Hello,

We build industrial robots, about 300 of each type a year, and sell them through integrators who set up packing lines and press cells. They keep asking for a four-axis palletizing robot arm for cartons, sacks and pressed parts. Please design it.

It must carry 30 kg, gripper included, at 1840 mm from its base axis, and keep the load level throughout. At 1 m out, the gripper flange has to work anywhere from floor level to 1300 mm. The base should sweep at least 310°, and the gripper turn 180° each way. We need 180°/s at the base, 150°/s at the arm's joints and 300°/s at the gripper, repeating within 0.1 mm, for two shifts a day.

It bolts to the floor with four M16 anchors on our usual 300 mm square. Grippers fit ISO 9409-1-100-6-M8. Our separate control cabinet supplies 220 V three-phase, and the motors may total 4.2 kW. Grippers also need two 6 mm air lines and ten 24 V signals on the arm. Halls are dusty and sometimes wet: IP54, 0 to 45 °C. Keep the arm under 270 kg, because integrators lift it with a small shop crane.

Cells are assessed to ISO 10218-1. If control fails at full speed and load, the arm must still stop mechanically near the end of its travel, and an integrator should be able to put it right on site with a few cheap spares.

This is a mid-priced product; cost counts as much as performance. We have machining, sheet metal, welding, painting and assembly in house, and the usual regional suppliers for castings, forgings, mouldings, extrusions, gears, grinding and heat treatment.

Regards,
Head of product, robot division

The designer's answer:

## What 30 kg at 1840 mm asks

The reach is 220 mm from base axis to shoulder, 750 for the upper arm, 750 for the forearm and 123 from wrist pivot to flange. Because the flange stays level, the load moves exactly as the wrist pivot does. The last 123 mm therefore loads the levelling gear, not the arm's drives:

- Shoulder: 30 × 9.81 × 1.50 = 441 N m from the payload.
- Elbow: 30 × 9.81 × 0.75 = 221 N m.

With the links included, I estimate about 1060 N m to hold the arm stretched. Every kilogram at the wrist adds 15 N m to that, so mass out there is kept low.

## Where the motors go

| Choice | Taken | Alternative | Why it loses |
|---|---|---|---|
| Keeping the flange level | Two rods and a bell crank | Fifth motor at the wrist | The other four already use the 4.2 kW allowed; it also needs its own drive, brake and cables |
| Driving the elbow | Motor and reducer on the elbow axis | Motor at the shoulder with a push rod | It would save 18 kg × 9.81 × 0.75 = 132 N m, but needs a third rod and lever. Over the 123° of elbow travel that the brief needs, the lever falls to cos 61.5° = 48% |
| Base drive | Motor 120 mm off the axis, hollow reducer | Motor on the axis | No bore is left for cables, which would have to wind round outside |

I leave out a balancer. That saves a mechanism, but the shoulder holds the stretched arm at about 98% of rated torque.

## Four drives against their loads

| Axis | Ratio | Joint speed, motor speed and limit | Rated / peak, N m |
|---|---|---|---|
| J1 base | 36.75 × 85/35 = 89.25 | 200°/s, 2975 of 3000 rpm | 590 / 1650 |
| J2 shoulder | 141 | 175°/s, 4113 of 4500 rpm | 1078 / 2695 |
| J3 elbow | 121 | 175°/s, 3529 of 4500 rpm | 412 / 1029 |
| J4 flange | 80 | 360°/s, 4800 of 5000 rpm | 72 / 215 |

The motors are 1.3, 1.5, 1.0 and 0.4 kW: 4.2 kW in all. At the elbow, wrist and flange (about 14 kg) add 100 N m to the payload's 221. The remaining 90 N m covers the forearm, whose motor sits on the elbow axis: even a solid aluminium bar of 750 × 133 × 68 mm would weigh 18 kg and take 18 × 9.81 × 0.375 = 66 N m. J1 and J4 turn about vertical axes and only accelerate the load.

The first three reducers are cycloidal, and their own main bearings carry the links. At J1 these allow a tilting moment of 3920 N m; J2's peak puts an estimated 3260 on them. J2's brake holds 16 × 141 = 2256 N m, about twice the 1060 N m of the stretched arm.

## Keeping the flange level

The rear rod runs from an ear on the turret to the crank, and the front rod from the crank to a horn on the wrist. Each makes a parallelogram with its arm.

The crank's rear arm is 255 mm long at 156° from straight ahead. It is square to the upper arm near mid-travel and keeps a lever of at least 123 mm. The front arm is 195 mm at 44°, so the front rod reaches dead centre with the forearm 44° above level. I limit the forearm to 30° up, where 195 × sin 14° = 47 mm of lever remains, and to 95° down. The controller must enforce both limits.

The rods are 22 mm tube with a 12 mm bore. A crash puts about 20 kN in the rear one; it buckles at π²EI/L² = 38 kN. Thread pitches of 1.5 and 2 mm at the two ends set the length by 0.5 mm a turn.

## Stopping a runaway

All hard stops use cheap soft parts that deform and are replaced.

- **J1:** a lug tips a 30 mm steel pin from one end of a slot to the other. A fixed pin would leave about 325° of sweep, just enough for the brief; tipping gives 350°, so a cell can use nearly the whole circle.
- **J2 and J3:** five identical aluminium studs, 16 mm in diameter. Each bears 201 mm² × 115 MPa = 23 kN before it crushes. The drives' peaks put at most 2695/0.168 = 16 kN on one.
- **Forearm to level:** an inductive switch in the wrist opens the stop circuit 1.5° past the limit. At 2.5° a 23 mm steel pin meets a lug on the crank. It yields fully at 23³/6 × 355 = 720 N m of bending; 42 mm out and at 130 mm radius that is 2200 N m, twice J3's peak.

## Pieces, materials and processes

At 300 a year, sand patterns pay and die-casting tools don't.

| Pieces | Material | Process and what it asks |
|---|---|---|
| Base | Cast iron | Sand cast round one core; 1.5° draft, 3 mm stock on fitting faces |
| Turret, upper arm, drum | Ductile iron | Sand cast, milled; the arm's two reducer seats in one set-up |
| Forearm, bell crank, wrist | Aluminium A356-T6 | Sand cast, heat treated before milling; light where mass costs torque |
| Horn; crank cap | Aluminium 6061-T6 | Milled from bar; turned |
| Socket plate, covers, switch cam | Steel DC01 | Laser-cut flat |
| Gaskets | Closed-cell foam | Laser-cut; spacer rings limit the squeeze |
| Stop block | Steel S355 | Laser-cut plate, milled |
| Stop pin, level pin | Steel S355 | Sawn or turned from bar, left soft |
| Crush studs | Aluminium 1050-H14 | Turned, left soft |
| Rods | Steel S355 | Tube, turned and threaded at the ends |
| Rod eyes | 42CrMo4 | Investment cast, bored, tapped |
| Pivot shafts, rod pins | 42CrMo4 | Turned from tempered bar |
| Sleeves, wrist collar, cable tube, input hub, tool flange | Steel C45 | Turned |
| Centre gear | 42CrMo4 | Turned, hobbed last; no later quench |
| J1 pinion | 16MnCr5 | Hobbed, case-hardened, bore ground |
| Battery board | FR4 | Circuit board |

Motors, reducers, bearings, seals, connectors and the limit switch are bought.

## Thirteen lines through a turning base

The harness is a 33 mm bundle: power and encoder lines for four motors, a user cable, two air hoses, the switch lead and an earth lead. It lies in a loose turn in the base and rises through a 50 mm bore, so about 1 m of cable takes the twist. J1's and J2's lines and the earth lead branch off at the turret. The others run through the hollow upper arm and bow past the elbow, where J3's leave; the rest goes on inside the forearm. Air and signal outlets sit on the forearm's side. Clips or glands hold the bundle on both sides of each joint that it crosses.

## Building and repairing it

The base stands open underneath while turret, upper arm, forearm, crank and wrist go on in that order. The rods are set to length, the flange is checked for level, then the lock nuts are tightened. Cables are threaded from the motors down, connector contacts first. Socket plate and bottom cover close the base last.

The encoder battery changes from outside. Notches show each axis' zero. After a crash the deformed stops are replaced, and reducers, linkage bearings and the wrist's cable bow are inspected.

## Check against the brief

The model that follows doesn't yet have two changes named here. J1's stronger reducer and J4's stop both hold up its release.

| Target | Verdict |
|---|---|
| 30 kg | Not shown: J2 holds 1060 of its rated 1078 N m, but on estimated link masses. These must be worked out from the model, and J2's heating tested; if either is too high, J2 needs lighter links or a balancer, since a larger motor would exceed the 4.2 kW allowed |
| 1840 mm | Met: at J2's 85° limit, 220 + 750 × sin 85° + 750 + 123 = 1840. A wrist of 120 mm would miss it by 3 mm; the longer one loads the levelling gear slightly more |
| Floor to 1300 mm at 1 m | Met: floor level to 1460 mm |
| Level load | Met by geometry; accuracy to be tested |
| Base sweep, gripper turn | Met: 350°, and 360° each way as drawn; J4's stop will shorten the gripper's turn, but not below 180° each way |
| Speeds | Gearing and motor speeds allow 200, 175, 175 and 360°/s; under full load to be tested, since lifting the stretched arm at 175°/s takes 1060 × 3.05 = 3.2 kW from J2's 1.5 kW motor. Even the 150°/s asked takes 1060 × 2.62 = 2.8 kW. But 1.5 kW is the continuous rating, and raising the arm from 85° to upright takes 1060 × (1 − cos 85°) = 970 J, about 0.5 kW on average even every 2 s. At 150°/s the motor turns at 3525 rpm, or 369 rad/s; with its rated 9.6 N m and 12 A it generates 9.6 × 369/(√3 × 12) = 170 V there, under the 220 V supplied. Its torque curve must still be checked at that speed, gear losses included |
| 0.1 mm; two shifts | To be tested; the life of reducers and bearings is to be worked out from the duty cycle |
| Anchors, tool flange, air and signals | Met: four 18 mm holes on a 300 mm square; six M8 on a 100 mm circle; two unions for 6 mm hose; 12 poles for ten signals and the 24 V pair |
| 220 V, 4.2 kW | Met |
| Under 270 kg | Open: 240 kg as drawn, with just under 30 left for J1's stronger reducer, which can take all of that, so its weight must be settled before release |
| IP54, 0 to 45 °C | To be tested |
| ISO 10218-1, crash stops and site repair | Missed: there are stops on base, shoulder, elbow and forearm, but none on the gripper axis J4, which needs a trailing one with a soft pin, to be worked out for at least 180° each way; and a crash of the shoulder, forward or backward, overloads J1's main bearings, which are no cheap spare; energy, repair and conformity to be tested |
| Mid price | Not costed; castings and bought parts must be priced before release |

The tightest places are J2's torque, the rod bearings (rated 22 kN static against 20 kN in a crash) and the wrist's cable bow, which I estimate passes 10 mm from the front rod and which must be checked over the whole travel. The 20 kN counts on a level pin of S355's minimum yield strength. Stronger bar raises it, so an upper limit for the bar, or larger bearings, must be settled first. A forward crash of the shoulder also puts about 2 × 23 kN × 0.147 m = 6.8 kN m on J1's main bearings, above the 3920 N m allowed; whether they survive it is to be tested. At 1.7 times the limit I don't count on it, and the load rises as the studs spread: taking 800 J within 4.7° needs 800/0.082 = 9.8 kN m on average. A backward crash, with 450 J, needs 450/0.082 = 5.5 kN m, also above the limit. J1 needs a reducer whose main bearings allow the still higher peak, at a higher price and weight; that peak, and the seats that such a reducer needs in base, drum and turret, have to be worked out.

design.py (build123d, millimetres) builds the pieces and their assembly, and ends with product, the parts list, where each made piece names the folder of its shop programs. Its other words: bodies: what moves as one, the first standing still; joins: how the copies of a body hold; joints: a tree, each at 0 in the pose drawn; stops: copies that meet at the end of a range; loops: pins that close a linkage; couples: gears, screws, belts and cables; followers: pushed along until they touch; cables: drawn only; order: each copy with the way it comes from, and how far; show: about six seconds of the product at work; stands: false if it is held, hung or bolted down; mounted: what a wall, door or bench holds; pushed: stays until it is moved on; yearly: how many are made in a year; spec: the ratings, loads, sizes and flows of such a product; drives: what moves each axis; tools: tool points with their payload; unit: two parts of one bought reducer or screw; tolerances: datums, sizes and fits that matter, by piece. Part 1 of 5:

FILE: design.py
"""Four-axis palletizing robot arm: 30 kg at 1840 mm.

The base and the turret are drawn in the product's frame. Each link is drawn about its own joint, with X along the link,
and Z across the robot (the product's y), so that one list of levels across the robot serves all of them.
"""

import math
from functools import cache
from typing import NamedTuple

from build123d import *


# ---------------------------------------------------------------- axes
SHOULDER_OUT, SHOULDER_UP = 220, 435
ARM_LENGTH = 750  # upper arm, forearm and both rods
WRIST_OUT = 123
LEAN, DROOP = 8.5, 18.5  # upper arm from upright, forearm under level
REAR_CRANK, REAR_ANGLE = 255, 156  # the crank's arms, from straight ahead
FRONT_CRANK, FRONT_ANGLE = 195, 44

# ---------------------------------------------------------------- shop practice
DRAFT, STOCK, LEAD_IN = 1.5, 3, 0.5
EDGE_BREAK = 0.3  # the programs take it off the milled edges that a hand meets
PITCH = {3: 0.5, 4: 0.7, 5: 0.8, 6: 1, 8: 1.25, 10: 1.5, 12: 1.75}
CLEARANCE = {3: 3.4, 4: 4.5, 5: 5.5, 6: 6.6, 8: 9, 10: 11, 12: 13.5}
HEAD = {3: 5.5, 4: 7, 5: 8.5, 6: 10, 8: 13, 10: 16, 12: 18}
COUNTERBORE = {4: 8, 5: 10, 6: 11, 8: 15, 10: 18, 12: 20}
PILOT_PLAY, FINE_PLAY = 0.04, 0.01  # off the shaft
GRIP_IN_IRON, GRIP_IN_ALUMINIUM, GRIP_ON_SHAFT = 0.02, 0.06, 0.01  # of a bearing's rings
DRILL_POINT, JIG_POINT, CENTRE_HOLE = 140, 118, 5
DOWEL, FLANGE_DOWEL, DOWEL_DEPTH = 8, 4, 10  # a pin clocks each face of a reducer
DIAMOND_STEP, DIAMOND_LAND = 2, 1.5  # by which its head is larger than its shank, and the width of its lands
NOTCH, NOTCH_DEPTH = 6, 5  # the blade of a gauge enters both notches of an axis when that stands at zero

# ---------------------------------------------------------------- base
FOOT, FOOT_TOP, FOOT_CORNER, PAD, PAD_HEIGHT = 360, 25, 18, 76, 4
ANCHOR_SQUARE, ANCHOR_HOLE = 300, 18  # M16 anchors
EYEBOLTS = (236, 326)  # four M12 threads, from which the robot is slung with its arm folded back
CONE_FOOT, CONE_TOP, CONE_HEIGHT = 340, 250, 143
BASE_PARTING = 12
BASE_WALL, BASE_CEILING = 11, 122
BOX_END, BOX_WIDTH, BOX_TOP = 283, 190, 188
SCOOP_FLOOR, SCOOP_RIM = 400, 466
BOX_MOUTH, BOX_MIDDLE = (136, 120), 100
PLATE, PLATE_SHEET = (176, 164), 4
BOTTOM, BOTTOM_SHEET, BOTTOM_SEAT = 346, 2, 8  # the cover under the foot
GASKET_SHEET, GASKET_SPACER = 3, (5.3, 8, 2)  # spacer rings stop the foam's squeeze at a third
DRAIN_BOSS, DRAIN_OUT, DRAIN_HEIGHT, DRAIN_IN = 24, 136, 132, 41
BOARD, BOARD_HOLES, BOARD_AT, STANDOFF = (64, 44), (56, 36), (-33, 32), 8
BOARD_THICK, BOARD_PLUGS = 1.6, 27
SOCKET_AT, SOCKET_BARREL, SOCKET_SQUARE = (35, -27), 52.4, (63.5, 49.2)  # rear body, flange and holes of MIL-DTL-5015 shell 36
SOCKET_HOLE, SOCKET_GASKET, SOCKET_SEAT = 53.5, 1, 0.8  # the gasket as sold and as squeezed
SOCKET_FLANGE, SOCKET_END, BACKSHELL, BACKSHELL_END = 4, -20, (57, 12), -46  # the backshell's outside and length of thread
POWER_AT, POWER_SPACING, POWER_THREAD, POWER_END = (-35, -26), 34, 20, -18  # four M23 motor sockets, screwed in with M20x1.5
BATTERY_AT, BATTERY_BARREL, BATTERY_FLANGE, BATTERY_END, CELL = (47, 34), 31, 3, -52, (26.2, 50)  # IEC size C
EARTH_SCREW, EARTH_LEAD, EARTH_SPOT = 5, 5, (16, 1)  # leads of 6 mm2; each lug lies on a bare spot face
BASE_EARTH, FRAME_EARTH, AIR_INLETS = [(-26, 92), (26, 92)], (158, 118), [(14, 20), (14, 46)]
LOOP_ANGLES, LOOP_SCREW, LOOP_PAD, LOOP_BOSS = (-50, -150, -250), 146, 18, (30, 24)  # a clip and two guides for the harness, in the cone's foot
UNION, UNION_LENGTH = 16, 20  # M16x1

# The drum's lug tips the stop pin from one end of its slot to the other, and is stopped 2 degrees past the range either way.
# In a crash the pin bends over the slot's end, and is then renewed: 35 degrees take the 1.25 kJ of full speed and load
STOP_OUT, STOP_PIVOT, STOP_FULCRUM, STOP_TILT = 146, 70, 118, 22
STOP_PIN, STOP_PIN_ENDS, STOP_SLEEVE, STOP_DOWEL = 30, (-16, 135), (36, 60), (16, 60)
STOP_BOSS, STOP_BOSS_FOOT, STOP_FLOOR, STOP_ROOM = (64, 92), 40, 48, (40, 140)

# ---------------------------------------------------------------- first axis, by height
J1_PAD, J1_SEAT, J1_FLANGE, J1_FACE = 152, 148, 189, 215
J1_CARRIER, J1_PILOT, J1_CASE, J1_RATIO = 176, 199, 250, 36.75  # hollow cycloidal reducer, size 120C
DRUM_FOOT, LUG_OUT, LUG_WIDTH, LUG_TOP = 156, 152, 44, 214
TUBE, TUBE_BORE, TUBE_FLANGE, TUBE_TOP, TUBE_GROOVE = 60, 50, (85, 6), 288, 138
MODULE, PINION_TEETH, WHEEL_TEETH, BACKLASH = 2, 35, 85, 0.05
GEAR_FOOT, GEAR_TOP, GEAR_CEILING = 245, 263, 266
SPRING_ROOM, TUBE_ROOM, BEARING_SLIP = 2, 5.5, 0.03  # over the upper bearing, over the seal, and round both bearings
J1_MOTOR_OUT = MODULE * (PINION_TEETH + WHEEL_TEETH) / 2

# ---------------------------------------------------------------- turret
DOME_FLATS = 238  # two flats go between the vise's jaws
DOME_TOP, BOSS_TOP = 283, 295
SLAB_OUT, SLAB_WIDTH, SLAB_FOOT = 158, 50, 217
LEDGE, LEDGE_FOOT, LEDGE_TOP = 134, 232, 298
CUP, CUP_BORE, CUP_FLOOR, CUP_RIM_HIGH, CUP_RIM_LOW = 260, 240, -8, -46, -75
NECK_NEAR, NECK_FAR, NECK_FOOT, NOSE, WEB = -60, 38, 245, 226, 13
EAR_NEAR, EAR_PLATE, EAR_TOP, EAR_BACK = 33, 20, 563, 39
EAR_BOSS, EAR_GLAND, EAR_CLIP, EAR_EARTH = 44, (5, 440), (25, 345), (22, 392)

# ---------------------------------------------------------------- levels across the robot
MOTOR_FACE, GREASE_WALL = -18, 8  # shoulder and elbow
J2_FACE, J2_FLANGE, J2_HUB = 40, 70, 84
J2_CARRIER, J2_PILOT, J2_CASE, J2_RATIO = 150, 182, 240, 141  # cycloidal reducer, size 110E
J3_FACE, J3_FLANGE, J3_HUB = 36, 60, 88
J3_CARRIER, J3_PILOT, J3_CASE, J3_RATIO = 130, 146, 184, 121  # cycloidal reducer, size 40E
SPIGOT = 4  # a carrier's depth in its hub
ROD_PLANE, PIN_FACE, PIN_FLOOR = 118, 70, 57
PIN_SCREW, PIN_POCKET = 10, 30

# ---------------------------------------------------------------- stops of shoulder, elbow and wrist
# J2 and J3 end on studs of soft aluminium. Each bears 23 kN, more than the drives' peak puts on it; in a crash it is upset, and then renewed.
# At full speed and load, rotors and weight included, J2 brings 800 J forward and 450 J backward, and J3 200 J: each is taken within 4.7 degrees.
CRUSH_STUD, CRUSH_THREAD, CRUSH_RELIEF = (16, 28), (8, 8), (6.2, 2.5)  # diameter and length of each
# A ridge behind the turret's cup meets two studs on the upper arm's dog one way, and carries one for the arm's flank the other way.
J2_RANGE, J2_OVERRUN = (-35, 85), 1
DOG_IN, DOG_OUT, DOG_FACE, DOG_BACKS, DOG_NEAR = 124, 170, 14, (-32, -10), 46
DOG_STUDS, DOG_STUD_LEVEL, DOG_WEB = 23, 62, (106, 122)  # the studs' spacing; the web's far level at its tip and at the hub
RIDGE, RIDGE_OUT, RIDGE_TOP, PILLAR, PILLAR_TOP = 32, 194, 80, (40, 34), 96
FLANK_STUD_AT, FLANK_STUD_LEVEL, FLANK_PAD = 178, 82, (56, 22)  # the pad thickens the arm's wall there
# A hardened dowel in the upper arm meets the studs on the two ends of a steel block, which six of the reducer's screws hold to the forearm.
J3_RANGE, J3_OVERRUN, J3_CRUSH = (-90, 70), 1, 4.5
J3_DOG, J3_DOG_LENGTH, J3_DOG_OUT, J3_DOG_GRIP = 25, 55, 85, 0.03
BLOCK, BLOCK_THICK, BLOCK_HORN = (71, 97), 25, (18, 42)  # radii; the horn's rim round the pin, and its width at the root
# The forearm's angle to the level is stopped both ways at the elbow, where no blow passes through the front rod: a soft steel pin in the block's horn
# meets two lugs of the crank. It bears 2200 N m; in a crash it bends, takes J3's 180 J in 4.7 degrees, and is then renewed. That ends 6 degrees
# short of the front rod's dead centre, and 2 short of the J4 motor.
LEVEL_RANGE, LEVEL_TRIP, LEVEL_OVERRUN = (-95, 30), 1.5, 2.5
LEVEL_PIN, LEVEL_PIN_OUT, LEVEL_PIN_ANGLE, LEVEL_PIN_TOP = 23, 130, 35, 149
LEVEL_HEXAGON, LEVEL_THREAD, LEVEL_PITCH, LEVEL_RUN_OUT = (30, 6), (20, 22), 1.5, 3
LEVEL_LUG_NEAR, LEVEL_CRADLE = 133, 24
# Before that, a steel cam on the forearm leaves a switch in the wrist. Its radial edges pass at 0.96 mm a degree; it is set by its slots.
SWITCH_OUT, SWITCH_ANGLE, SWITCH, SWITCH_GAP, SWITCH_EAR = 55, 147.5, (12, 30), 1, (60, 44, 58)
CAM, CAM_SHEET, CAM_TAIL, CAM_SETTING = (32, 62), 2, (86, 22), 4  # radii; the tail's radius and half angle; degrees each way
CAM_SCREW_OUT, CAM_SCREW_ANGLE, CAM_ROOM = 77, 11, (8, 66, 27)  # the slot in the fork that its edge swings into: width, end, depth

# ---------------------------------------------------------------- upper arm
ARM_HUBS, ARM_WAIST = (108, 85), 2480  # radii
ARM_FLAT = 85  # behind the shoulder, where the rear rod stays clear to 91 degrees of lean
ARM_NEAR, ARM_NEAR_ENDS, ARM_PARTING, ARM_FAR, ARM_PADS = 47, 72, 98, 129, 132
ARM_EDGE = 13
ARM_WALL, CARRIER_HOLE = 8, 14.5  # ISO 273 coarse for M12
ARM_WINDOWS, WINDOW_LENGTH = [(240, 88), (385, 76), (530, 68)], 68  # place, width
ARM_RECESSES = (133, 102)  # radii
COLLARS, COLLAR_FACE = [(154, 15), (124, 12)], 38  # radius, half angle
ARM_POCKET, ARM_POCKET_FLOOR, COVER = 150, 112, (180, 2)
HARNESS_IN, HARNESS_OUT, HARNESS_LEVEL = 300, 460, 78
HARNESS_TILT, HARNESS_BOSS = 20, (46, 9)  # the outlet points away from the rear rod and its pin; its boss' width and height
LARGE_GLAND, SMALL_GLAND = 32, 20  # EN 60423 threads
ARM_CLIP, WRIST_CLIP, ARM_EARTH = (108, -20), (88, 0), (126, 28)  # the screws of cable clips and earth strap
J3_NOTCH, ELBOW_PORT_LEVEL = 170, 106  # degrees round the elbow

# ---------------------------------------------------------------- forearm
FORE_HUBS, FORE_HALF, FORE_TIP_HALF, FORE_RIM = (93, 40), 34, 39, -58
FORE_CUP, FORE_FLARE, FORE_EDGE = 170, 180, 4
FORE_WALL, FORE_TIP_CORE = 7, 42
FORE_WINDOWS = [(168, 312, 70, 58), (432, 530, 52, 44)]  # from, to, and the height at each
FORE_SLOT, FORE_SLOT_WIDTH = (160, 580), 38
FORE_BOSSES, FORE_BOSS = [(236, 47), (236, -47), (480, 36), (480, -36), (600, 0), (650, 0)], (20, 4)
USER_SOCKET, AIR_PORTS = 392, [(352, 15), (352, -15)]
FORE_GLAND, FORE_CLIPS = (566, 18), (170, 100)  # the clips in degrees round the cup
USER_HOLE, USER_SQUARE = 22, 22

# ---------------------------------------------------------------- linkage
TAPER = (30, 55, 17)  # tapered roller bearing 32006
CUP_SEAT = TAPER[1] - GRIP_IN_ALUMINIUM
PIVOT_SEAL, BEARING_GAP = (38, 55, 7), 24
SEAL_LEAD = (3, 3)  # ISO 6194-1 lead-in, off the diameter and along the shaft
CRANK_NEAR, CRANK_RIM = 152, 18
CRANK_FAR, CRANK_WEB = 204, 18  # deep, since the rods pull beside it and it must outlast the level pin
CRANK_HUB, CRANK_BOSS, CRANK_HUB_NEAR, CRANK_HUB_FAR, CRANK_BEARING = 96, 46, 135, 208, 146
CRANK_FLOOR, CRANK_CORE = 168, 42  # under the pins' washers, and the hub as cast
CRANK_CLAMPS = [(-140, 78), (-72, 28), (-60, 88), (22, -85)]  # screws hold the crank to the mill's table
STUB_FLANGE = (84, 14)
EYE, EYE_WIDTH, EYE_SHANK, EYE_LENGTH = 50, 28, 28, 70
EYE_BEARING, EYE_INNER = (17, 40, 20), 21  # two-row roller bearing NUTR17 X, and its inner ring's width; a crash puts 20 kN in the rear rod
EYE_SHOULDER, EYE_CORE = 34, 31
CIRCLIP = (42.5, 1.85)  # DIN 472 groove for a 40 bore
ROD, ROD_BORE, ROD_THREAD, ROD_START, ROD_SHOULDER = 22, 12, 20, 48, 104
ROD_FLATS, ROD_FLATS_AT, ROD_FLATS_LENGTH = 19, 125, 18
ROD_PITCHES = (1.5, 2)  # a turn of the rod sets its length by 0.5, over 2 each way; two pitches in place of a left-hand thread
PIN_HEAD, PIN_STEP, SLEEVE = (38, 10), (22, 5), 40

# ---------------------------------------------------------------- wrist, by height from its pivot
WRIST_HALF, WRIST_WIDTH, WRIST_NOSE, WRIST_CORNER = 34, 144, 198, 25
FORK_NEAR, FORK_FAR, FORK_END, FORK_ROUND = -53, 43, 56, 12
SHAFT_SOCKET = (28, 11)  # in the near cheek
HORN_NEAR, HORN_BOSS, HORN_HEEL = 47, 46, 8
HORN_SCREWS, HORN_DOWELS = (72, 156), (42, 90)
J4_POCKET, J4_CORE, J4_MOTOR_FACE, J4_SEAT = 110, 56, -12, -31
J4_SPIGOT = (62, 8)  # of the reducer, in a bore that is cut with the motor's pilot
J4_NECK, J4_RING, J4_STEP, J4_OUTPUT, J4_RATIO = 110, 142, -52, -76, 80  # strain wave reducer, size 32
TOOL_RIM, TOOL_FACE = -90, -96
TOOL_SPIGOT, TOOL_CIRCLE, TOOL_RECESS, TOOL_PIN = 125, 100, 63, 8  # ISO 9409-1-100-6-M8
J4_GENERATOR, HUB_FLANGE, HUB_PILOT = -47, (46, 6), (26, 3)


class Motor(NamedTuple):
    frame: float
    corner: float
    length: float
    cap: float
    pilot: float
    spigot: float
    circle: float
    screw: int
    flange: float
    shaft: float
    reach: float
    play: float = PILOT_PLAY


LONG_MOTOR = Motor(130, 165, 202, 44, 110, 5, 145, 8, 12, 22, 45)
SHORT_MOTOR = LONG_MOTOR._replace(length=168)
WRIST_MOTOR = Motor(80, 104, 134, 0, 70, 3, 90, 5, 8, 19, 35, FINE_PLAY)
KEY = (6, 6, 22)  # DIN 6885
KEY_DEPTH, KEYWAY_DEPTH, SHAFT_SHOULDER = 3.5, 2.8, 7
POWER_SOCKET, ENCODER_SOCKET = (87, 72), (58, 22)  # out from the axis, and back from the body's or the cap's end
SOCKET_STEP = 3  # the sockets' square flanges
INPUT_SEAL, TUBE_SEAL, GEAR_BEARING = (40, 55, 8), (60, 75, 8), (75, 95, 10)
CORD, GROOVE_DEPTH, GROOVE_WIDTH = 2, 1.55, 2.7  # of all O-rings


# ---------------------------------------------------------------- frames
def polar(radius, angle):
    return radius * math.cos(math.radians(angle)), radius * math.sin(math.radians(angle))


def ring(circle, count, first=0.0):
    return [polar(circle / 2, first + 360 * k / count) for k in range(count)]


def square(width, height=None, about=(0, 0)):
    return [(about[0] + a * width / 2, about[1] + b * (height or width) / 2) for a, b in ((1, 1), (-1, 1), (-1, -1), (1, -1))]


HERE, OVER = Location(), Rot(180, 0, 0)
SHOULDER = Location(Plane((-SHOULDER_OUT, 0, SHOULDER_UP), x_dir=(-1, 0, 0), z_dir=(0, 1, 0)))
UPPER = SHOULDER * Rot(0, 0, 90 - LEAN)
TIP = Pos(ARM_LENGTH, 0, 0)
ELBOW = UPPER * TIP * Rot(0, 0, LEAN - 90)
FORE = ELBOW * Rot(0, 0, -DROOP)
WRIST = FORE * TIP * Rot(0, 0, DROOP)
REAR_PIN, FRONT_PIN = Pos(*polar(REAR_CRANK, REAR_ANGLE)), Pos(*polar(FRONT_CRANK, FRONT_ANGLE))
ACROSS = Location(Plane.XZ)  # sketches of the turret seen from the motors' side
J1_MOTOR = Pos(0, -J1_MOTOR_OUT, 0)
PANEL = Location(Plane((BOX_END, 0, BOX_MIDDLE), x_dir=(0, 1, 0), z_dir=(1, 0, 0)))
UPRIGHT = Location(Plane((0, 0, 0), x_dir=(1, 0, 0), z_dir=(0, 1, 0)))  # the wrist seen from above
J4 = Pos(WRIST_OUT, 0, 0) * UPRIGHT


# ---------------------------------------------------------------- machined features
class Facing(NamedTuple):
    """A flat face cut over a circle; the mouth's Z points out of the metal."""
    mouth: Location
    d: float


class Seat(NamedTuple):
    """A bored recess with a lead-in."""
    mouth: Location
    d: float
    depth: float
    lead: float = LEAD_IN


class Slot(NamedTuple):
    """A round-ended slot about its mouth, along the mouth's X."""
    mouth: Location
    width: float
    length: float
    depth: float


class Holes(NamedTuple):
    """A pattern of holes. kind: through, blind, tap, tap through, ream or ream through; sink: a counterbore's diameter and depth."""
    mouths: list
    d: float
    depth: float
    kind: str = "through"
    sink: tuple = (0, 0)
    fine: float = 0
    point: float = DRILL_POINT

    @property
    def pitch(self):
        return self.fine or PITCH[self.d]

    @property
    def drill(self):
        return round(self.d - self.pitch + 0.01, 1) if "tap" in self.kind else round(self.d, 1) - (0.3 if self.d < 13 else 0.5) if "ream" in self.kind else self.d

    @property
    def drilled(self):
        return self.depth + (3 * self.pitch if self.kind == "tap" else 2 if self.kind == "ream" else 0)

    @property
    def floors(self):
        return [m * Pos(0, 0, -self.sink[1]) for m in self.mouths]


def up(z, frame=HERE):
    return frame * Pos(0, 0, z)


def down(z, frame=HERE):
    return frame * Pos(0, 0, z) * OVER


def ups(z, places, frame=HERE):
    return [up(z, frame * Pos(*p)) for p in places]


def downs(z, places, frame=HERE):
    return [down(z, frame * Pos(*p)) for p in places]


def clear(mouths, screw, depth, sunk=0):
    return Holes(mouths, CLEARANCE[screw], depth, sink=(COUNTERBORE[screw], sunk) if sunk else (0, 0))


def grease_ports(mouths, depth, sunk=1):
    return Holes(mouths, 10, sunk + 10, "tap", (15, sunk), 1), Holes(mouths, 7, depth + 1, "blind")


def drain(mouth, depth):
    """For a taper plug M10x1."""
    return Holes([mouth], 10, 12, "tap", fine=1), Holes([mouth], 9, depth, "blind")


def gland_thread(mouth, d, wall):
    return Holes([mouth], d, wall, "tap through", fine=1.5)


def notch(level, angle, start, end, depth=NOTCH_DEPTH, way=up, frame=HERE):
    """Half of a zero mark, between two radii."""
    return Slot(way(level, frame * Rot(0, 0, angle) * Pos((start + end) / 2, 0)), NOTCH, end - start, depth)


def dowel_hole(mouths, depth=DOWEL_DEPTH):
    return Holes(mouths, DOWEL, depth, "ream")


def stud_thread(mouths):
    return Holes(mouths, CRUSH_THREAD[0], CRUSH_THREAD[1] + 2, "tap")


def earth_thread(mouths):
    return Holes(mouths, EARTH_SCREW, 10, "tap", EARTH_SPOT)


def motor_screws(motor):
    return ring(motor.circle, 4, 45)


def waist_centre(first, second, waist):
    """Of the hollow arc that touches two hubs a link's length apart."""
    along = (ARM_LENGTH**2 + (waist + first) ** 2 - (waist + second) ** 2) / (2 * ARM_LENGTH)
    return along, math.sqrt((waist + first) ** 2 - along**2)


def drafted_face(level):
    """On a face of the upper arm that looks along +Y, at a level on the near side of the parting."""
    return Pos(0, (level - ARM_PARTING) * math.tan(math.radians(DRAFT)), level) * Rot(-90 - DRAFT, 0, 0)


def rear_flank(along, level):
    centre = waist_centre(*ARM_HUBS, ARM_WAIST)
    return Pos(*centre) * Rot(0, 0, math.degrees(math.asin((along - centre[0]) / ARM_WAIST))) * Pos(0, -ARM_WAIST) * drafted_face(level)


# bolt circles and dowels
J1_CIRCLE, J2_CIRCLE, J3_CIRCLE = 226, 212, 166
J1_CARRIER_CIRCLE, J2_CARRIER_CIRCLE, J3_CARRIER_CIRCLE, J4_OUTPUT_CIRCLE = 142, 120, 110, 110
J1_CARRIER_SCREWS, J1_CASE_SCREWS, TUBE_SCREWS, SUN_SCREWS = ring(J1_CARRIER_CIRCLE, 12, 15), ring(J1_CIRCLE, 12, 15), ring(73, 4, 45), ring(98, 6)
J2_CASE_SCREWS, J2_CARRIER_SCREWS, COVER_SCREWS = ring(J2_CIRCLE, 12, 5), ring(J2_CARRIER_CIRCLE, 12, 15), ring(166, 4, 45)
J3_CASE_SCREWS, J3_CARRIER_SCREWS, STUB_SCREWS = ring(J3_CIRCLE, 16, 1.25), ring(J3_CARRIER_CIRCLE, 8, 22.5), ring(64, 6)
BLOCK_SCREWS = J3_CASE_SCREWS[1:7]
J2_CLOCK, J3_CLOCK, J4_CLOCK = 20, 80, 60
J1_CARRIER_DOWEL, J1_CASE_DOWEL, J2_CARRIER_DOWEL, J2_CASE_DOWEL = ring(J1_CARRIER_CIRCLE, 1, 180), ring(J1_CIRCLE, 1, 180), ring(J2_CARRIER_CIRCLE, 1), ring(J2_CIRCLE, 1, J2_CLOCK)
J3_CARRIER_DOWEL, J3_CASE_DOWEL, J4_DOWEL = ring(J3_CARRIER_CIRCLE, 1), ring(J3_CIRCLE, 1, J3_CLOCK), ring(J4_OUTPUT_CIRCLE, 1, J4_CLOCK)
CAP_SCREWS, SHAFT_SCREWS = ring(76, 4, 45), ring(52, 4, 45)
J4_CASE_SCREWS, J4_OUTPUT_SCREWS, HUB_SCREWS = ring(90, 8, 22.5), ring(J4_OUTPUT_CIRCLE, 12, 15), ring(38, 4, 45)
PLATE_SCREWS, BOTTOM_SCREWS = [(x, y) for x in (-79, 0, 79) for y in (-72, 0, 72) if x or y], ring(BOTTOM - 15, 8, 22.5)
SOCKET_SCREWS, POWER_PLACES = square(SOCKET_SQUARE[1], about=SOCKET_AT), square(POWER_SPACING, about=POWER_AT)[::-1]
BATTERY_SCREWS = [(BATTERY_AT[0], BATTERY_AT[1] + y) for y in (-23, 23)]
USER_SCREWS = square(USER_SQUARE, about=(USER_SOCKET, 0))

# the stops
STOP_SLOT = 2 * (STOP_FULCRUM - STOP_PIVOT) * math.tan(math.radians(STOP_TILT)) + STOP_PIN / math.cos(math.radians(STOP_TILT))
STOP_AXIS, STOP_BACK = Pos(STOP_OUT, 0) * Rot(0, 0, 90), up(STOP_OUT + STOP_BOSS[0] / 2, Location(Plane.YZ))
ARM_BACK, ARM_FORWARD = Rot(0, 0, 90 - J2_RANGE[0] + J2_OVERRUN), Rot(0, 0, 90 - J2_RANGE[1] - J2_OVERRUN)  # the upper arm at its stops
DOG_SEAT = Pos(-(DOG_IN + DOG_OUT) / 2, DOG_FACE) * drafted_face(DOG_STUD_LEVEL)
FLANK_SEAT = down(CRUSH_STUD[1], ARM_BACK * rear_flank(FLANK_STUD_AT, FLANK_STUD_LEVEL))
BLOCK_SWING = math.degrees(math.asin((CRUSH_STUD[1] + J3_DOG / 2) / (2 * J3_DOG_OUT)))  # half of the angle from the dog to a stud's seat
BLOCK_TOP = J3_FLANGE + BLOCK_THICK
BLOCK_SEATS = [Rot(0, 0, 270 + end + way * (J3_OVERRUN + 2 * BLOCK_SWING)) * Pos(J3_DOG_OUT, 0, J3_FLANGE + BLOCK_THICK / 2) * Rot(0, 0, -way * BLOCK_SWING) * Rot(90 * way, 0, 0)
               for end, way in zip(J3_RANGE, (-1, 1))]
LEVEL_PIN_AT = polar(LEVEL_PIN_OUT, LEVEL_PIN_ANGLE)
LEVEL_STOPS = [(Rot(0, 0, LEVEL_PIN_ANGLE + end + way * LEVEL_OVERRUN) * Pos(LEVEL_PIN_OUT, 0), way) for end, way in zip(LEVEL_RANGE, (-1, 1))]  # the pin on the crank's lugs
SWITCH_AT, CAM_TOP = Pos(*polar(SWITCH_OUT, SWITCH_ANGLE)), FORE_TIP_HALF + CAM_SHEET
CAM_EDGES = (SWITCH_ANGLE - LEVEL_RANGE[1] - LEVEL_TRIP, SWITCH_ANGLE - LEVEL_RANGE[0] + LEVEL_TRIP)
CAM_SCREW_ANGLES = (180 - CAM_SCREW_ANGLE, 180 + CAM_SCREW_ANGLE)
CAM_SCREWS = [polar(CAM_SCREW_OUT, angle) for angle in CAM_SCREW_ANGLES]

# the harness' fixings
LOOP_PLACES = [Rot(0, 0, angle) * Pos(LOOP_SCREW, 0) for angle in LOOP_ANGLES]
HARNESS_OUTLET = up(HARNESS_BOSS[1], rear_flank(HARNESS_OUT, HARNESS_LEVEL)) * Rot(DRAFT - HARNESS_TILT, 0, 0)

J1_DRAIN = drain(Location(Plane((0, DRAIN_OUT, DRAIN_HEIGHT), z_dir=(0, 1, 0))), DRAIN_OUT - DRAIN_IN + 5)
BASE_CUTS = {
    "feet": Facing(down(0), 1.45 * FOOT),
    "ceiling": Facing(down(BASE_CEILING), 180),
    "reducer pad": Facing(up(J1_PAD), 2 * DRAIN_OUT + 8),
    "stop room": Slot(up(CONE_HEIGHT, STOP_AXIS), *STOP_ROOM, CONE_HEIGHT - STOP_FULCRUM),
    "stop slot": Slot(up(STOP_FULCRUM, STOP_AXIS), STOP_PIN + 1, STOP_SLOT, STOP_FULCRUM - STOP_FLOOR),
    "stop pivot": Holes([STOP_BACK * Pos(0, STOP_PIVOT)], STOP_DOWEL[0], STOP_BOSS[0], "ream through"),
    "panel face": Facing(PANEL, 270),
    "carrier pilot": Seat(up(J1_PAD), J1_CARRIER, J1_PAD - J1_SEAT),
    "tube bore": Seat(down(BASE_CEILING), TUBE, J1_PAD - BASE_CEILING, 1),
    "anchors": Holes(ups(FOOT_TOP, square(ANCHOR_SQUARE)), ANCHOR_HOLE, FOOT_TOP, sink=(32, 3)),
    "dowels": Holes(downs(0, [(-163, -120), (-163, 120)]), 10, 12, "ream"),
    "carrier screws": clear(ups(J1_SEAT, J1_CARRIER_SCREWS), 12, J1_SEAT - BASE_CEILING),
    "carrier dowel": dowel_hole(ups(J1_SEAT, J1_CARRIER_DOWEL)),
    "eyebolts": Holes(ups(FOOT_TOP, square(*EYEBOLTS)), 12, FOOT_TOP, "tap through"),
    "zero notch": notch(J1_PAD, 90, J1_CASE / 2 - 8, DRAIN_OUT + 6),
    "drain well": Holes(ups(J1_SEAT, [(0, DRAIN_IN)]), 7, J1_SEAT - DRAIN_HEIGHT, "blind"),
    "drain port": J1_DRAIN[0], "drain passage": J1_DRAIN[1],
    "tube screws": Holes(downs(BASE_CEILING, TUBE_SCREWS), 4, 10, "tap"),
    "plate screws": Holes(ups(0, PLATE_SCREWS, PANEL), 5, 9, "tap"),
    "cover recess": Seat(down(0), BOTTOM + 2, BOTTOM_SEAT, PAD_HEIGHT + EDGE_BREAK),  # one chamfer bevels the pads and breaks the rim between them
    "cover screws": Holes(downs(BOTTOM_SEAT, BOTTOM_SCREWS), 5, 8, "tap"),
    "earth screws": earth_thread(ups(0, BASE_EARTH, STOP_BACK)),
    "frame earth": earth_thread(ups(FOOT_TOP, [FRAME_EARTH])),
    "loop screws": Holes([down(LOOP_PAD, place) for place in LOOP_PLACES], 6, 12, "tap"),
}
BORE_RELIEF = 2
DRUM_CLAMPS = ring(J1_CIRCLE, 4, 30) + ring(J1_CIRCLE, 4, 60)  # sunk screws hold the drum to the mill's table
DRUM_CUTS = {
    "underside": Facing(down(DRUM_FOOT), 320),
    "flange seat": Seat(up(LUG_TOP), J1_CASE + 2, LUG_TOP - J1_FLANGE, 0),
    "bore relief": Seat(down(DRUM_FOOT), J1_PILOT + 2, BORE_RELIEF, 0),
    "case bore": Seat(up(J1_FLANGE), J1_PILOT, J1_FLANGE - DRUM_FOOT - BORE_RELIEF),
    "case screws": clear(downs(DRUM_FOOT, J1_CASE_SCREWS), 10, J1_FLANGE - DRUM_FOOT, 14),
    "case dowel": dowel_hole(ups(J1_FLANGE, J1_CASE_DOWEL), 16),
    "clamp holes": Holes(ups(J1_FLANGE, DRUM_CLAMPS), 7, J1_FLANGE - DRUM_FOOT),
    "clamp recesses": Holes(ups(J1_FLANGE, DRUM_CLAMPS) + downs(DRUM_FOOT, DRUM_CLAMPS), 15, 6, "blind", point=JIG_POINT),
    "zero notch": notch(DRUM_FOOT, 90, J1_CASE / 2 - 8, J1_CASE / 2 + 6, way=down),
}
LEDGE_PORT = grease_ports([Location(Plane((0, -J1_MOTOR_OUT - LEDGE / 2, 253), z_dir=(0, -1, 0)))], 36, 3)
DOME_PORT = grease_ports([Location(Plane((0, DOME_FLATS / 2, 240), z_dir=(0, 1, 0)))], 36, 3)
CUP_PORT = grease_ports(downs(MOTOR_FACE, [(0, 76)], SHOULDER), GREASE_WALL - MOTOR_FACE)
SEAL_FOOT = GEAR_CEILING + GEAR_BEARING[2] + SPRING_ROOM
SEAL_TOP = SEAL_FOOT + TUBE_SEAL[2]
EAR_FRAME = Location(Plane((0, EAR_NEAR, 0), x_dir=(0, 0, 1), z_dir=(0, 1, 0)))  # on the ear plate's near face, by height and x
TURRET_CUTS = {
    "underside": Facing(down(J1_FACE), J1_CASE + 16),
    "gear room": Seat(down(J1_FACE), J1_PILOT, GEAR_CEILING - J1_FACE, 1),
    "gear bearing": Seat(down(GEAR_CEILING), GEAR_BEARING[1] + BEARING_SLIP, SEAL_FOOT - GEAR_CEILING, 1),
    "tube seal": Seat(down(SEAL_FOOT), *TUBE_SEAL[1:]),
    "tube room": Seat(down(SEAL_TOP), TUBE + 4, TUBE_ROOM, 0),
    "tube hole": Seat(down(SEAL_TOP + TUBE_ROOM), TUBE_BORE, 7, 0),
    "J1 case screws": Holes(downs(J1_FACE, J1_CASE_SCREWS), 10, 18, "tap"),
    "J1 case dowel": dowel_hole(downs(J1_FACE, J1_CASE_DOWEL)),
    "ledge": Facing(up(LEDGE_TOP, J1_MOTOR), 190),
    "J1 motor pilot": Seat(up(LEDGE_TOP, J1_MOTOR), LONG_MOTOR.pilot, LONG_MOTOR.spigot + GROOVE_DEPTH),  # an O-ring lies under the spigot
    "pinion room": Seat(up(LEDGE_TOP - 6, J1_MOTOR), MODULE * (PINION_TEETH + 5), LEDGE_TOP - 6 - GEAR_FOOT + 3, 0),
    "J1 motor screws": Holes(ups(LEDGE_TOP, motor_screws(LONG_MOTOR), J1_MOTOR), 8, 16, "tap"),
    "reducer face": Facing(up(J2_FACE, SHOULDER), J2_CASE + 3),
    "reducer pilot": Seat(up(J2_FACE, SHOULDER), J2_PILOT, J2_FACE - GREASE_WALL, 1),
    "J2 case screws": Holes(ups(J2_FACE, J2_CASE_SCREWS, SHOULDER), 12, 24, "tap"),
    "J2 case dowel": dowel_hole(ups(J2_FACE, J2_CASE_DOWEL, SHOULDER)),
    "zero notch": notch(J2_FACE + STOCK, 90, J2_CASE / 2 - 3, CUP / 2 + 6, 2 * NOTCH_DEPTH, frame=SHOULDER),
    "motor face": Facing(down(MOTOR_FACE, SHOULDER), 176),
    "J2 motor pilot": Seat(down(MOTOR_FACE, SHOULDER), LONG_MOTOR.pilot, 6),
    "input seal": Seat(down(MOTOR_FACE + 6, SHOULDER), INPUT_SEAL[1], INPUT_SEAL[2]),
    "input hole": Seat(up(GREASE_WALL, SHOULDER), 44, GREASE_WALL - MOTOR_FACE + STOCK, 0),  # bored with the reducer's pilot; the motor's pilot is cut true to it
    "J2 motor screws": Holes(downs(MOTOR_FACE, motor_screws(LONG_MOTOR), SHOULDER), 8, 16, "tap"),
    "ear face": Seat(up(PILLAR_TOP, SHOULDER * REAR_PIN), EAR_BOSS + 4, PILLAR_TOP - PIN_FACE, 0),
    "ear bore": Holes([up(PIN_FACE, SHOULDER * REAR_PIN)], EYE_BEARING[0], 18, "ream"),
    "ear pocket": Seat(down(EAR_NEAR, SHOULDER * REAR_PIN), PIN_POCKET, PIN_FLOOR - EAR_NEAR, 0),
    "ledge port": LEDGE_PORT[0], "ledge passage": LEDGE_PORT[1],
    "dome port": DOME_PORT[0], "dome passage": DOME_PORT[1],
    "cup port": CUP_PORT[0], "cup passage": CUP_PORT[1],
    "gland": gland_thread(up(EAR_PLATE, EAR_FRAME * Pos(*EAR_GLAND[::-1])), LARGE_GLAND, EAR_PLATE),
    "clip screw": Holes(ups(EAR_PLATE, [EAR_CLIP[::-1]], EAR_FRAME), 6, EAR_PLATE, "tap through"),
    "crush stud": stud_thread([SHOULDER * FLANK_SEAT]),
    "near earth": earth_thread(downs(0, [EAR_EARTH[::-1]], EAR_FRAME))._replace(depth=EAR_PLATE, kind="tap through"),
    "far earth": Seat(up(EAR_PLATE, EAR_FRAME * Pos(*EAR_EARTH[::-1])), *EARTH_SPOT, 0),
}
ELBOW_DRAIN = drain(TIP * Pos(0, ARM_HUBS[1], ELBOW_PORT_LEVEL) * Rot(-90, 0, 0), ARM_HUBS[1] + 5)
HUB_PORT = grease_ports([up(ARM_POCKET_FLOOR)], ARM_POCKET_FLOOR - J2_HUB)
ARM_CUTS = {
    "cover face": Facing(up(ARM_PADS), 200),
    "crank face": Facing(up(ARM_PADS, TIP), 150),
    "screw pocket": Seat(up(ARM_PADS), ARM_POCKET, ARM_PADS - ARM_POCKET_FLOOR, 0),
    "stub pilot": Seat(up(ARM_PADS, TIP), *STUB_FLANGE),
    "J2 carrier screws": Holes(ups(ARM_POCKET_FLOOR, J2_CARRIER_SCREWS), CARRIER_HOLE, ARM_POCKET_FLOOR - J2_HUB),
    "J3 carrier screws": Holes(ups(ARM_PADS, J3_CARRIER_SCREWS, TIP), CARRIER_HOLE, ARM_PADS - J3_HUB, sink=(COUNTERBORE[12], 14)),
    "cover screws": Holes(ups(ARM_PADS, COVER_SCREWS), 5, 10, "tap"),
    "stub screws": Holes(ups(ARM_PADS - STUB_FLANGE[1], STUB_SCREWS, TIP), 8, 17, "tap"),
    "hub port": HUB_PORT[0], "hub passage": HUB_PORT[1],
    "clip screw": Holes(ups(ARM_FAR, [ARM_CLIP]), 6, 14, "tap", (16, 1)),
    "harness in": gland_thread(up(ARM_FAR, Pos(HARNESS_IN, 0)), LARGE_GLAND, ARM_WALL),
    "harness out": gland_thread(HARNESS_OUTLET, LARGE_GLAND, ARM_WALL + 2 * HARNESS_BOSS[1]),
    "earth screw": earth_thread(ups(ARM_FAR, [ARM_EARTH])),
    "shoulder face": Facing(down(J2_HUB), J2_CASE + 3),
    "elbow face": Facing(down(J3_HUB, TIP), 2 * ARM_RECESSES[1] - 5),
    "J2 carrier pilot": Seat(down(J2_HUB), J2_CARRIER, SPIGOT),
    "J3 carrier pilot": Seat(down(J3_HUB, TIP), J3_CARRIER, SPIGOT),
    "J2 carrier dowel": dowel_hole(downs(J2_HUB + SPIGOT, J2_CARRIER_DOWEL)),
    "J3 carrier dowel": dowel_hole(downs(J3_HUB + SPIGOT, J3_CARRIER_DOWEL, TIP)),
    "J2 zero notch": notch(COLLAR_FACE, 0, ARM_RECESSES[0] - 8, COLLARS[0][0], way=down),
    "J3 zero notch": notch(COLLAR_FACE, J3_NOTCH, ARM_RECESSES[1] - 8, COLLARS[1][0], way=down, frame=TIP),
    "crush studs": stud_thread(ups(0, ring(DOG_STUDS, 2), DOG_SEAT)),
    "J3 stop dog": Holes(downs(J3_HUB, [(-J3_DOG_OUT, 0)], TIP), J3_DOG - J3_DOG_GRIP, J3_FLANGE + 2 + J3_DOG_LENGTH - J3_HUB, "ream"),
    "elbow well": Holes([down(J3_HUB + SPIGOT, TIP)], 7, ELBOW_PORT_LEVEL - J3_HUB - SPIGOT, "blind"),
    "elbow port": ELBOW_DRAIN[0], "elbow passage": ELBOW_DRAIN[1],
}
PIVOT_DEPTH, FORE_BOSS_DEPTH = FORE_TIP_HALF - BEARING_GAP / 2, FORE_WALL + FORE_BOSS[1] + 1
FORE_PORT = grease_ports(downs(MOTOR_FACE, ring(150, 1, 282.5)), GREASE_WALL - MOTOR_FACE + 5)
FORE_CUTS = {
    "reducer face": Facing(up(J3_FACE), 200),
    "reducer pilot": Seat(up(J3_FACE), J3_PILOT, J3_FACE - GREASE_WALL, 1),
    "case screws": Holes(ups(J3_FACE, J3_CASE_SCREWS), 8, 19, "tap"),
    "case dowel": dowel_hole(ups(J3_FACE, J3_CASE_DOWEL)),
    "zero notch": notch(J3_FACE, J3_NOTCH + 90, FORE_HUBS[0] - 8, FORE_HUBS[0] + 6),
    "far tip face": Facing(up(FORE_TIP_HALF, TIP), 2 * CAM_TAIL[0] + 8),
    "cam screws": Holes(ups(FORE_TIP_HALF, CAM_SCREWS, TIP), 5, FORE_TIP_HALF - FORE_HALF + FORE_WALL, "tap through"),
    "far bearing": Seat(up(FORE_TIP_HALF, TIP), CUP_SEAT, PIVOT_DEPTH, 1),
    "tip hole": Seat(up(BEARING_GAP / 2, TIP), 48, BEARING_GAP + 1, 0),
    "gland": gland_thread(up(FORE_HALF, Pos(*FORE_GLAND)), SMALL_GLAND, FORE_WALL),
    "motor face": Seat(down(MOTOR_FACE - STOCK), FORE_CUP - 2, STOCK, 0),
    "motor pilot": Seat(down(MOTOR_FACE), LONG_MOTOR.pilot, 6),
    "input seal": Seat(down(MOTOR_FACE + 6), INPUT_SEAL[1], INPUT_SEAL[2]),
    "input hole": Seat(up(GREASE_WALL), 44, GREASE_WALL - MOTOR_FACE + STOCK, 0),  # bored with the reducer's pilot; the motor's pilot is cut true to it
    "motor screws": Holes(downs(MOTOR_FACE, motor_screws(LONG_MOTOR)), 8, 16, "tap"),
    "cup port": FORE_PORT[0], "cup passage": FORE_PORT[1],
    "clip screws": Holes([Rot(0, 0, angle) * up(FORE_HUBS[0], Location(Plane.YZ)) for angle in FORE_CLIPS], 6, 12, "tap"),
    "near tip face": Facing(down(-FORE_TIP_HALF, TIP), 100),
    "near bearing": Seat(down(-FORE_TIP_HALF, TIP), CUP_SEAT, PIVOT_DEPTH, 1),
    "hose clip threads": Holes(downs(-FORE_HALF - FORE_BOSS[1], FORE_BOSSES), 6, FORE_BOSS_DEPTH, "tap through"),
    "far clip threads": Holes(ups(FORE_HALF + FORE_BOSS[1], FORE_BOSSES), 6, FORE_BOSS_DEPTH, "tap through"),
    "user socket": Holes(downs(-FORE_HALF, [(USER_SOCKET, 0)]), USER_HOLE, FORE_WALL + 1),
    "user socket screws": clear(downs(-FORE_HALF, USER_SCREWS), 3, FORE_WALL + 1),
    "air ports": Holes(downs(-FORE_HALF, AIR_PORTS), UNION, FORE_WALL, "tap through", fine=1),
}
CRANK_PINS = (FRONT_PIN, REAR_PIN)
CRANK_CUTS = {
    "near hub face": Facing(down(CRANK_HUB_NEAR), CRANK_HUB + 10),
    "front pin face": Facing(down(CRANK_NEAR - 2, FRONT_PIN), CRANK_BOSS + 10),
    "rear pin face": Facing(down(CRANK_NEAR - 2, REAR_PIN), CRANK_BOSS + 10),
    "near bearing": Seat(down(CRANK_HUB_NEAR), CUP_SEAT, CRANK_BEARING + TAPER[2] - CRANK_HUB_NEAR, 1),
    "hub hole": Seat(down(CRANK_BEARING + TAPER[2]), 48, BEARING_GAP + 1, 0),
    "pin bores": Holes([down(CRANK_NEAR - 2, pin) for pin in CRANK_PINS], EYE_BEARING[0], 21, "ream"),
    "far hub face": Facing(up(CRANK_HUB_FAR), CRANK_HUB + 10),
    "far bearing": Seat(up(CRANK_HUB_FAR), CUP_SEAT, CRANK_HUB_FAR - CRANK_BEARING - TAPER[2] - BEARING_GAP, 1),
    "front pocket": Seat(up(CRANK_FAR + 2, FRONT_PIN), PIN_POCKET, CRANK_FAR + 2 - CRANK_FLOOR, 0),
    "rear pocket": Seat(up(CRANK_FAR + 2, REAR_PIN), PIN_POCKET, CRANK_FAR + 2 - CRANK_FLOOR, 0),
    "cap screws": Holes(ups(CRANK_HUB_FAR, CAP_SCREWS), 5, 12, "tap"),
    "clamp holes": Holes(ups(CRANK_FAR, CRANK_CLAMPS), 7, CRANK_FAR - CRANK_NEAR),
    **{f"{name} cradle": Seat(down(LEVEL_LUG_NEAR, place * Pos(0, way * (LEVEL_PIN - LEVEL_CRADLE) / 2)), LEVEL_CRADLE, LEVEL_PIN_TOP + 2 - LEVEL_LUG_NEAR, 0)
       for name, (place, way) in zip(("lower", "upper"), LEVEL_STOPS)},
}
WRIST_FAR, HORN_MIDDLE = WRIST_WIDTH / 2 - 2, (HORN_NEAR + PIN_FACE) / 2

WRIST_CUTS = {
    "top": Facing(up(WRIST_HALF, J4), 280),
    "motor face": Seat(up(J4_MOTOR_FACE + STOCK, J4), J4_POCKET - 2, STOCK, 0),
    "motor pilot": Seat(up(J4_MOTOR_FACE, J4), WRIST_MOTOR.pilot, WRIST_MOTOR.spigot + GROOVE_DEPTH),  # an O-ring lies under the spigot
    "reducer pilot": Seat(up(J4_MOTOR_FACE - 4, J4), J4_SPIGOT[0], J4_MOTOR_FACE - 4 - J4_SEAT, 0),
    "motor screws": Holes(downs(J4_SEAT, motor_screws(WRIST_MOTOR), J4), 5, J4_MOTOR_FACE - J4_SEAT, "tap through"),
    "reducer screws": clear(ups(J4_MOTOR_FACE, J4_CASE_SCREWS, J4), 5, J4_MOTOR_FACE - J4_SEAT, 6),
    "reducer seat": Seat(down(-WRIST_HALF, J4), J4_NECK + 1, J4_SEAT + WRIST_HALF),
    "zero notch": notch(-WRIST_HALF, -90, J4_NECK / 2 + 4, WRIST_WIDTH / 2 + 6, way=down, frame=J4),
    "shaft face": Seat(up(WRIST_FAR + 2), 64, 2, 0),
    "shaft bore": Seat(up(WRIST_FAR), PIVOT_SEAL[0], WRIST_FAR - FORK_FAR + 4),
    "shaft socket": Seat(up(FORK_NEAR), *SHAFT_SOCKET, 0),
    "shaft screws": Holes(ups(WRIST_FAR, SHAFT_SCREWS), 5, 12, "tap"),
    "clip screw": Holes(ups(WRIST_FAR + 2, [WRIST_CLIP]), 6, 12, "tap", (16, 1.5)),
    "pocket drain": Holes([Pos(FORK_END, J4_MOTOR_FACE + 3.5, 0) * Rot(0, -90, 0)], 6, 14),
    "cam room": Slot(up(WRIST_HALF, UPRIGHT * Pos(FORK_END - 4, -FORE_TIP_HALF - CAM_SHEET / 2 + 0.5)), CAM_ROOM[0], 2 * (CAM_ROOM[1] - FORK_END + 4), CAM_ROOM[2]),
    "switch": Holes([up(SWITCH_EAR[2] + STOCK, SWITCH_AT)], SWITCH[0], SWITCH_EAR[2] + STOCK - FORK_FAR, "tap through", (20, STOCK), 1),
    "horn screws": clear(downs(-WRIST_HALF, [(x, -HORN_MIDDLE) for x in HORN_SCREWS], UPRIGHT), 8, 2 * WRIST_HALF, 14),
    "horn dowels": Holes(ups(WRIST_HALF, [(x, -HORN_MIDDLE) for x in HORN_DOWELS], UPRIGHT), 6, 12, "ream"),
}
HORN_CUTS = {
    "pin bore": Holes([down(HORN_NEAR, FRONT_PIN)], EYE_BEARING[0], PIN_FACE - HORN_NEAR, "ream through"),
    "nut pocket": Seat(down(HORN_NEAR, FRONT_PIN), PIN_POCKET, PIN_FLOOR - HORN_NEAR, 0),
    "screws": Holes(downs(WRIST_HALF, [(x, -HORN_MIDDLE) for x in HORN_SCREWS], UPRIGHT), 8, 20, "tap"),
    "dowels": Holes(downs(WRIST_HALF, [(x, -HORN_MIDDLE) for x in HORN_DOWELS], UPRIGHT), 6, 10, "ream"),
}


# ---------------------------------------------------------------- modelling steps that many pieces share
def outline(points, corner=0.0):
    with BuildSketch() as shape:
        Polygon(*points, align=None)
        if corner:
            fillet(shape.vertices(), corner)
    return shape.sketch


def disc(d, at=(0, 0)):
    with BuildSketch() as shape, Locations(at):
        Circle(d / 2)
    return shape.sketch


def tile(width, height, corner, at=(0, 0)):
    return outline(square(width, height, at), corner)


@cache
def turned(*points):
    """A solid about Z through (diameter, z) points; a third number rounds that corner."""
    with BuildPart() as body:
        with BuildSketch(Plane.XZ) as half:
            Polygon(*[(p[0] / 2, p[1]) for p in points], align=None)
            for d, z, radius in (p for p in points if len(p) == 3):
                fillet(half.vertices().sort_by_distance((d / 2, z))[0], radius)
        revolve(axis=Axis.Z)
    return body.part


def collar(bore, outside, low, high):
    return turned((bore, low), (outside, low), (outside, high), (bore, high))


def prism(sketch, low, high):
    with BuildPart() as body:
        extrude(Pos(0, 0, low) * sketch, high - low, dir=(0, 0, 1))
    return body.part


def leaning(sketch, start, end, draft=DRAFT):
    """The sketch at level start, drawn in by the draft toward level end."""
    face = sketch.faces()[0]
    with BuildPart() as body:
        extrude(face if face.normal_at().Z > 0 else -face, abs(end - start), taper=draft)
    return Pos(0, 0, start) * (body.part if end > start else body.part.mirror(Plane.XY))


def drafted(sketch, low, parting, high, edge=0.0):
    """A cast body that is widest at the parting, with its two outer edges rounded."""
    with BuildPart() as body:
        add(leaning(sketch, parting, high))
        add(leaning(sketch, parting, low))
        if edge:
            levels = body.edges().group_by(Axis.Z)
            fillet(levels[0] + levels[-1], edge)
    return body.part


def spread(d, height):
    """A diameter as the draft widens it over a height."""
    return d + 2 * height * math.tan(math.radians(DRAFT))


def hollow(d, floor, mouth, corner=4):
    """A cast pocket or boss, d across at its closed end."""
    return turned((0, floor), (d, floor, corner), (spread(d, abs(mouth - floor)), mouth), (0, mouth))


def blend(shape, radius, where=lambda root: True):
    """Adds a shape to the casting that is being built, and rounds the roots where the two meet."""
    add(shape)
    fillet([root for root in edges(Select.NEW) if where(root.center())], radius)


def cutter(feature):
    """The metal that a machined feature takes away, about its mouth."""
    if isinstance(feature, Facing):
        return collar(0, feature.d, 0, 4 * STOCK)
    if isinstance(feature, Slot):
        with BuildSketch(mode=Mode.PRIVATE) as shape:
            SlotOverall(feature.length, feature.width)
        return prism(shape.sketch, -feature.depth, 2 * STOCK)
    if isinstance(feature, Seat):
        d, depth, lead = feature[1:]
        rim = [(d, -lead), (d + 2 * lead, 0), (d + 2 * lead, 0.5)] if lead else [(d, 0.5)]
        return turned((0, -depth), (d, -depth), *rim, (0, 0.5))
    d, drill, deep, (wide, sunk) = feature.d, feature.drill, feature.drilled, feature.sink
    rim = [(d, -sunk), (wide, -sunk), (wide, 1), (0, 1)] if wide else [(d, 1), (0, 1)]
    if "through" in feature.kind:
        return turned((0, -deep - 1), (d, -deep - 1), *rim)
    point = [(0, -deep - drill / 2 / math.tan(math.radians(feature.point / 2))), (drill, -deep)]
    return turned(*point, *([(drill, -feature.depth), (d, -feature.depth)] if drill < d else []), *rim)


def machine(*features):
    """Cuts the features from the part that is being built."""
    add([mouth * cutter(f) for f in features for mouth in (f.mouths if isinstance(f, Holes) else [f.mouth])], mode=Mode.SUBTRACT)


def threads(*features):
    """The tapped holes among the features, as the product lists them."""
    ends = [(f, m.position, (m * Pos(0, 0, -f.depth)).position) for f in features if isinstance(f, Holes) and "tap" in f.kind for m in f.mouths]
    return [{"male": False, "d": f.d, "pitch": f.pitch, "from": a, "to": b} for f, a, b in ends]


def link_outline(first, second, waist=None):
    """Two hubs a link's length apart, joined by tangents or by hollow arcs of the radius waist."""
    if waist:
        along, across = waist_centre(first, second, waist)
        angles = [math.degrees(math.atan2(across, along - x)) for x in (0, ARM_LENGTH)]
    else:
        angles = [math.degrees(math.acos((first - second) / ARM_LENGTH))] * 2
    (ax, ay), (bx, by) = polar(first, angles[0]), polar(second, angles[1])
    with BuildSketch() as shape:
        with BuildLine():
            ThreePointArc((ax, ay), (-first, 0), (ax, -ay))
            ThreePointArc((ARM_LENGTH + bx, -by), (ARM_LENGTH + second, 0), (ARM_LENGTH + bx, by))
            for side in (1, -1):
                ends = (ax, side * ay), (ARM_LENGTH + bx, side * by)
                if waist:
                    ThreePointArc(ends[0], (along, side * (across - waist)), ends[1])
                else:
                    Line(*ends)
        make_face()
    return shape.sketch


def arc_slot(radius, middle, half, width):
    with BuildSketch() as shape:
        with BuildLine(mode=Mode.PRIVATE):
            path = CenterArc((0, 0), radius, middle - half, 2 * half)
        SlotArc(path, width)
    return shape.sketch


def gear_outline(teeth):
    """Involute teeth of 20 degrees, the first on +X."""
    pitch = MODULE * teeth / 2
    base, root, tip = pitch * math.cos(math.radians(20)), pitch - 1.25 * MODULE, pitch + MODULE

    def half(radius):
        angle = math.acos(min(base / radius, 1))
        return math.degrees((math.pi * MODULE / 2 - BACKLASH) / (2 * pitch) + math.tan(math.radians(20)) - math.radians(20) - math.tan(angle) + angle)

    foot, step = max(base, root + 0.3 * MODULE), 360 / teeth
    flank = (foot, (foot + tip) / 2, tip)
    with BuildLine() as tooth:
        ThreePointArc(*[polar(r, -half(r)) for r in flank])
        Line(polar(tip, -half(tip)), polar(tip, half(tip)))
        ThreePointArc(*[polar(r, half(r)) for r in flank])
        ThreePointArc(polar(foot, half(foot)), polar(root, step / 2), polar(foot, step - half(foot)))
    return Face(Wire([Rot(0, 0, k * step) * edge for k in range(teeth) for edge in tooth.edges()]))


def keyway(shaft, low, high):
    return prism(outline(square(shaft / 2 + KEYWAY_DEPTH, KEY[0], (shaft / 4 + KEYWAY_DEPTH / 2, 0))), low, high)


# ---------------------------------------------------------------- base
def cone_across(height):
    return CONE_FOOT - (CONE_FOOT - CONE_TOP) * (height - FOOT_TOP) / (CONE_HEIGHT - FOOT_TOP)


def box_shape(inset, end):
    """The connector box with the scoop that the drum's lug swings through, below the ledge."""
    floor, top = CONE_HEIGHT - inset, BOX_TOP - inset
    with BuildPart() as box:
        add(leaning(tile(end - 40, BOX_WIDTH - 2 * inset, 8, (end / 2 + 20, 0)), BASE_PARTING + inset, top))
        fillet(box.edges().group_by(Axis.Z)[-1], 5)
        add(turned((0, floor), (SCOOP_FLOOR + inset, floor, 6), (SCOOP_RIM + inset + 7, top + 5), (0, top + 5)), mode=Mode.SUBTRACT)
    return box.part


@cache
def base_body():
    with BuildPart() as base:
        add(drafted(tile(FOOT, FOOT, FOOT_CORNER), -STOCK, BASE_PARTING, FOOT_TOP))
        fillet(base.edges().group_by(Axis.Z)[-1], 2)
        relief = outline([(-FOOT / 2 + PAD - 8, -STOCK - 1), (FOOT / 2 - PAD + 8, -STOCK - 1), (FOOT / 2 - PAD, PAD_HEIGHT), (-FOOT / 2 + PAD, PAD_HEIGHT)])
        for turn in (0, 90):
            add(Rot(0, 0, turn) * ACROSS * prism(relief, -FOOT, FOOT), mode=Mode.SUBTRACT)
        with BuildPart(mode=Mode.PRIVATE) as cone:
            add(turned((0, BASE_PARTING), (cone_across(BASE_PARTING), BASE_PARTING), (CONE_TOP, CONE_HEIGHT), (0, CONE_HEIGHT)))
            blend(box_shape(0, BOX_END + 2 * STOCK), 10, lambda root: FOOT_TOP < root.Z < CONE_HEIGHT - 20)
            fillet([rim for rim in cone.edges().filter_by_position(Axis.Z, CONE_HEIGHT - 0.1, CONE_HEIGHT + 0.1) if rim.center().X < STOP_OUT], 4)
        add(cone.part)
        add(turned((0, BASE_PARTING), (CONE_FOOT + 12, BASE_PARTING), (CONE_FOOT + 12, FOOT_TOP), (CONE_FOOT + 0.2, FOOT_TOP, 6), (cone_across(40) - 0.4, 40), (0, 40)))
        add(turned((0, CONE_HEIGHT), (J1_PILOT + 9, CONE_HEIGHT), (J1_PILOT + 3, CONE_HEIGHT + 3), (J1_PILOT - 3, J1_PAD + STOCK), (0, J1_PAD + STOCK)))
        add(leaning(tile(DRAIN_BOSS + 2, 28, 4, (0, DRAIN_OUT - 13)), BASE_CEILING - 18, J1_PAD + STOCK))
    return base.part
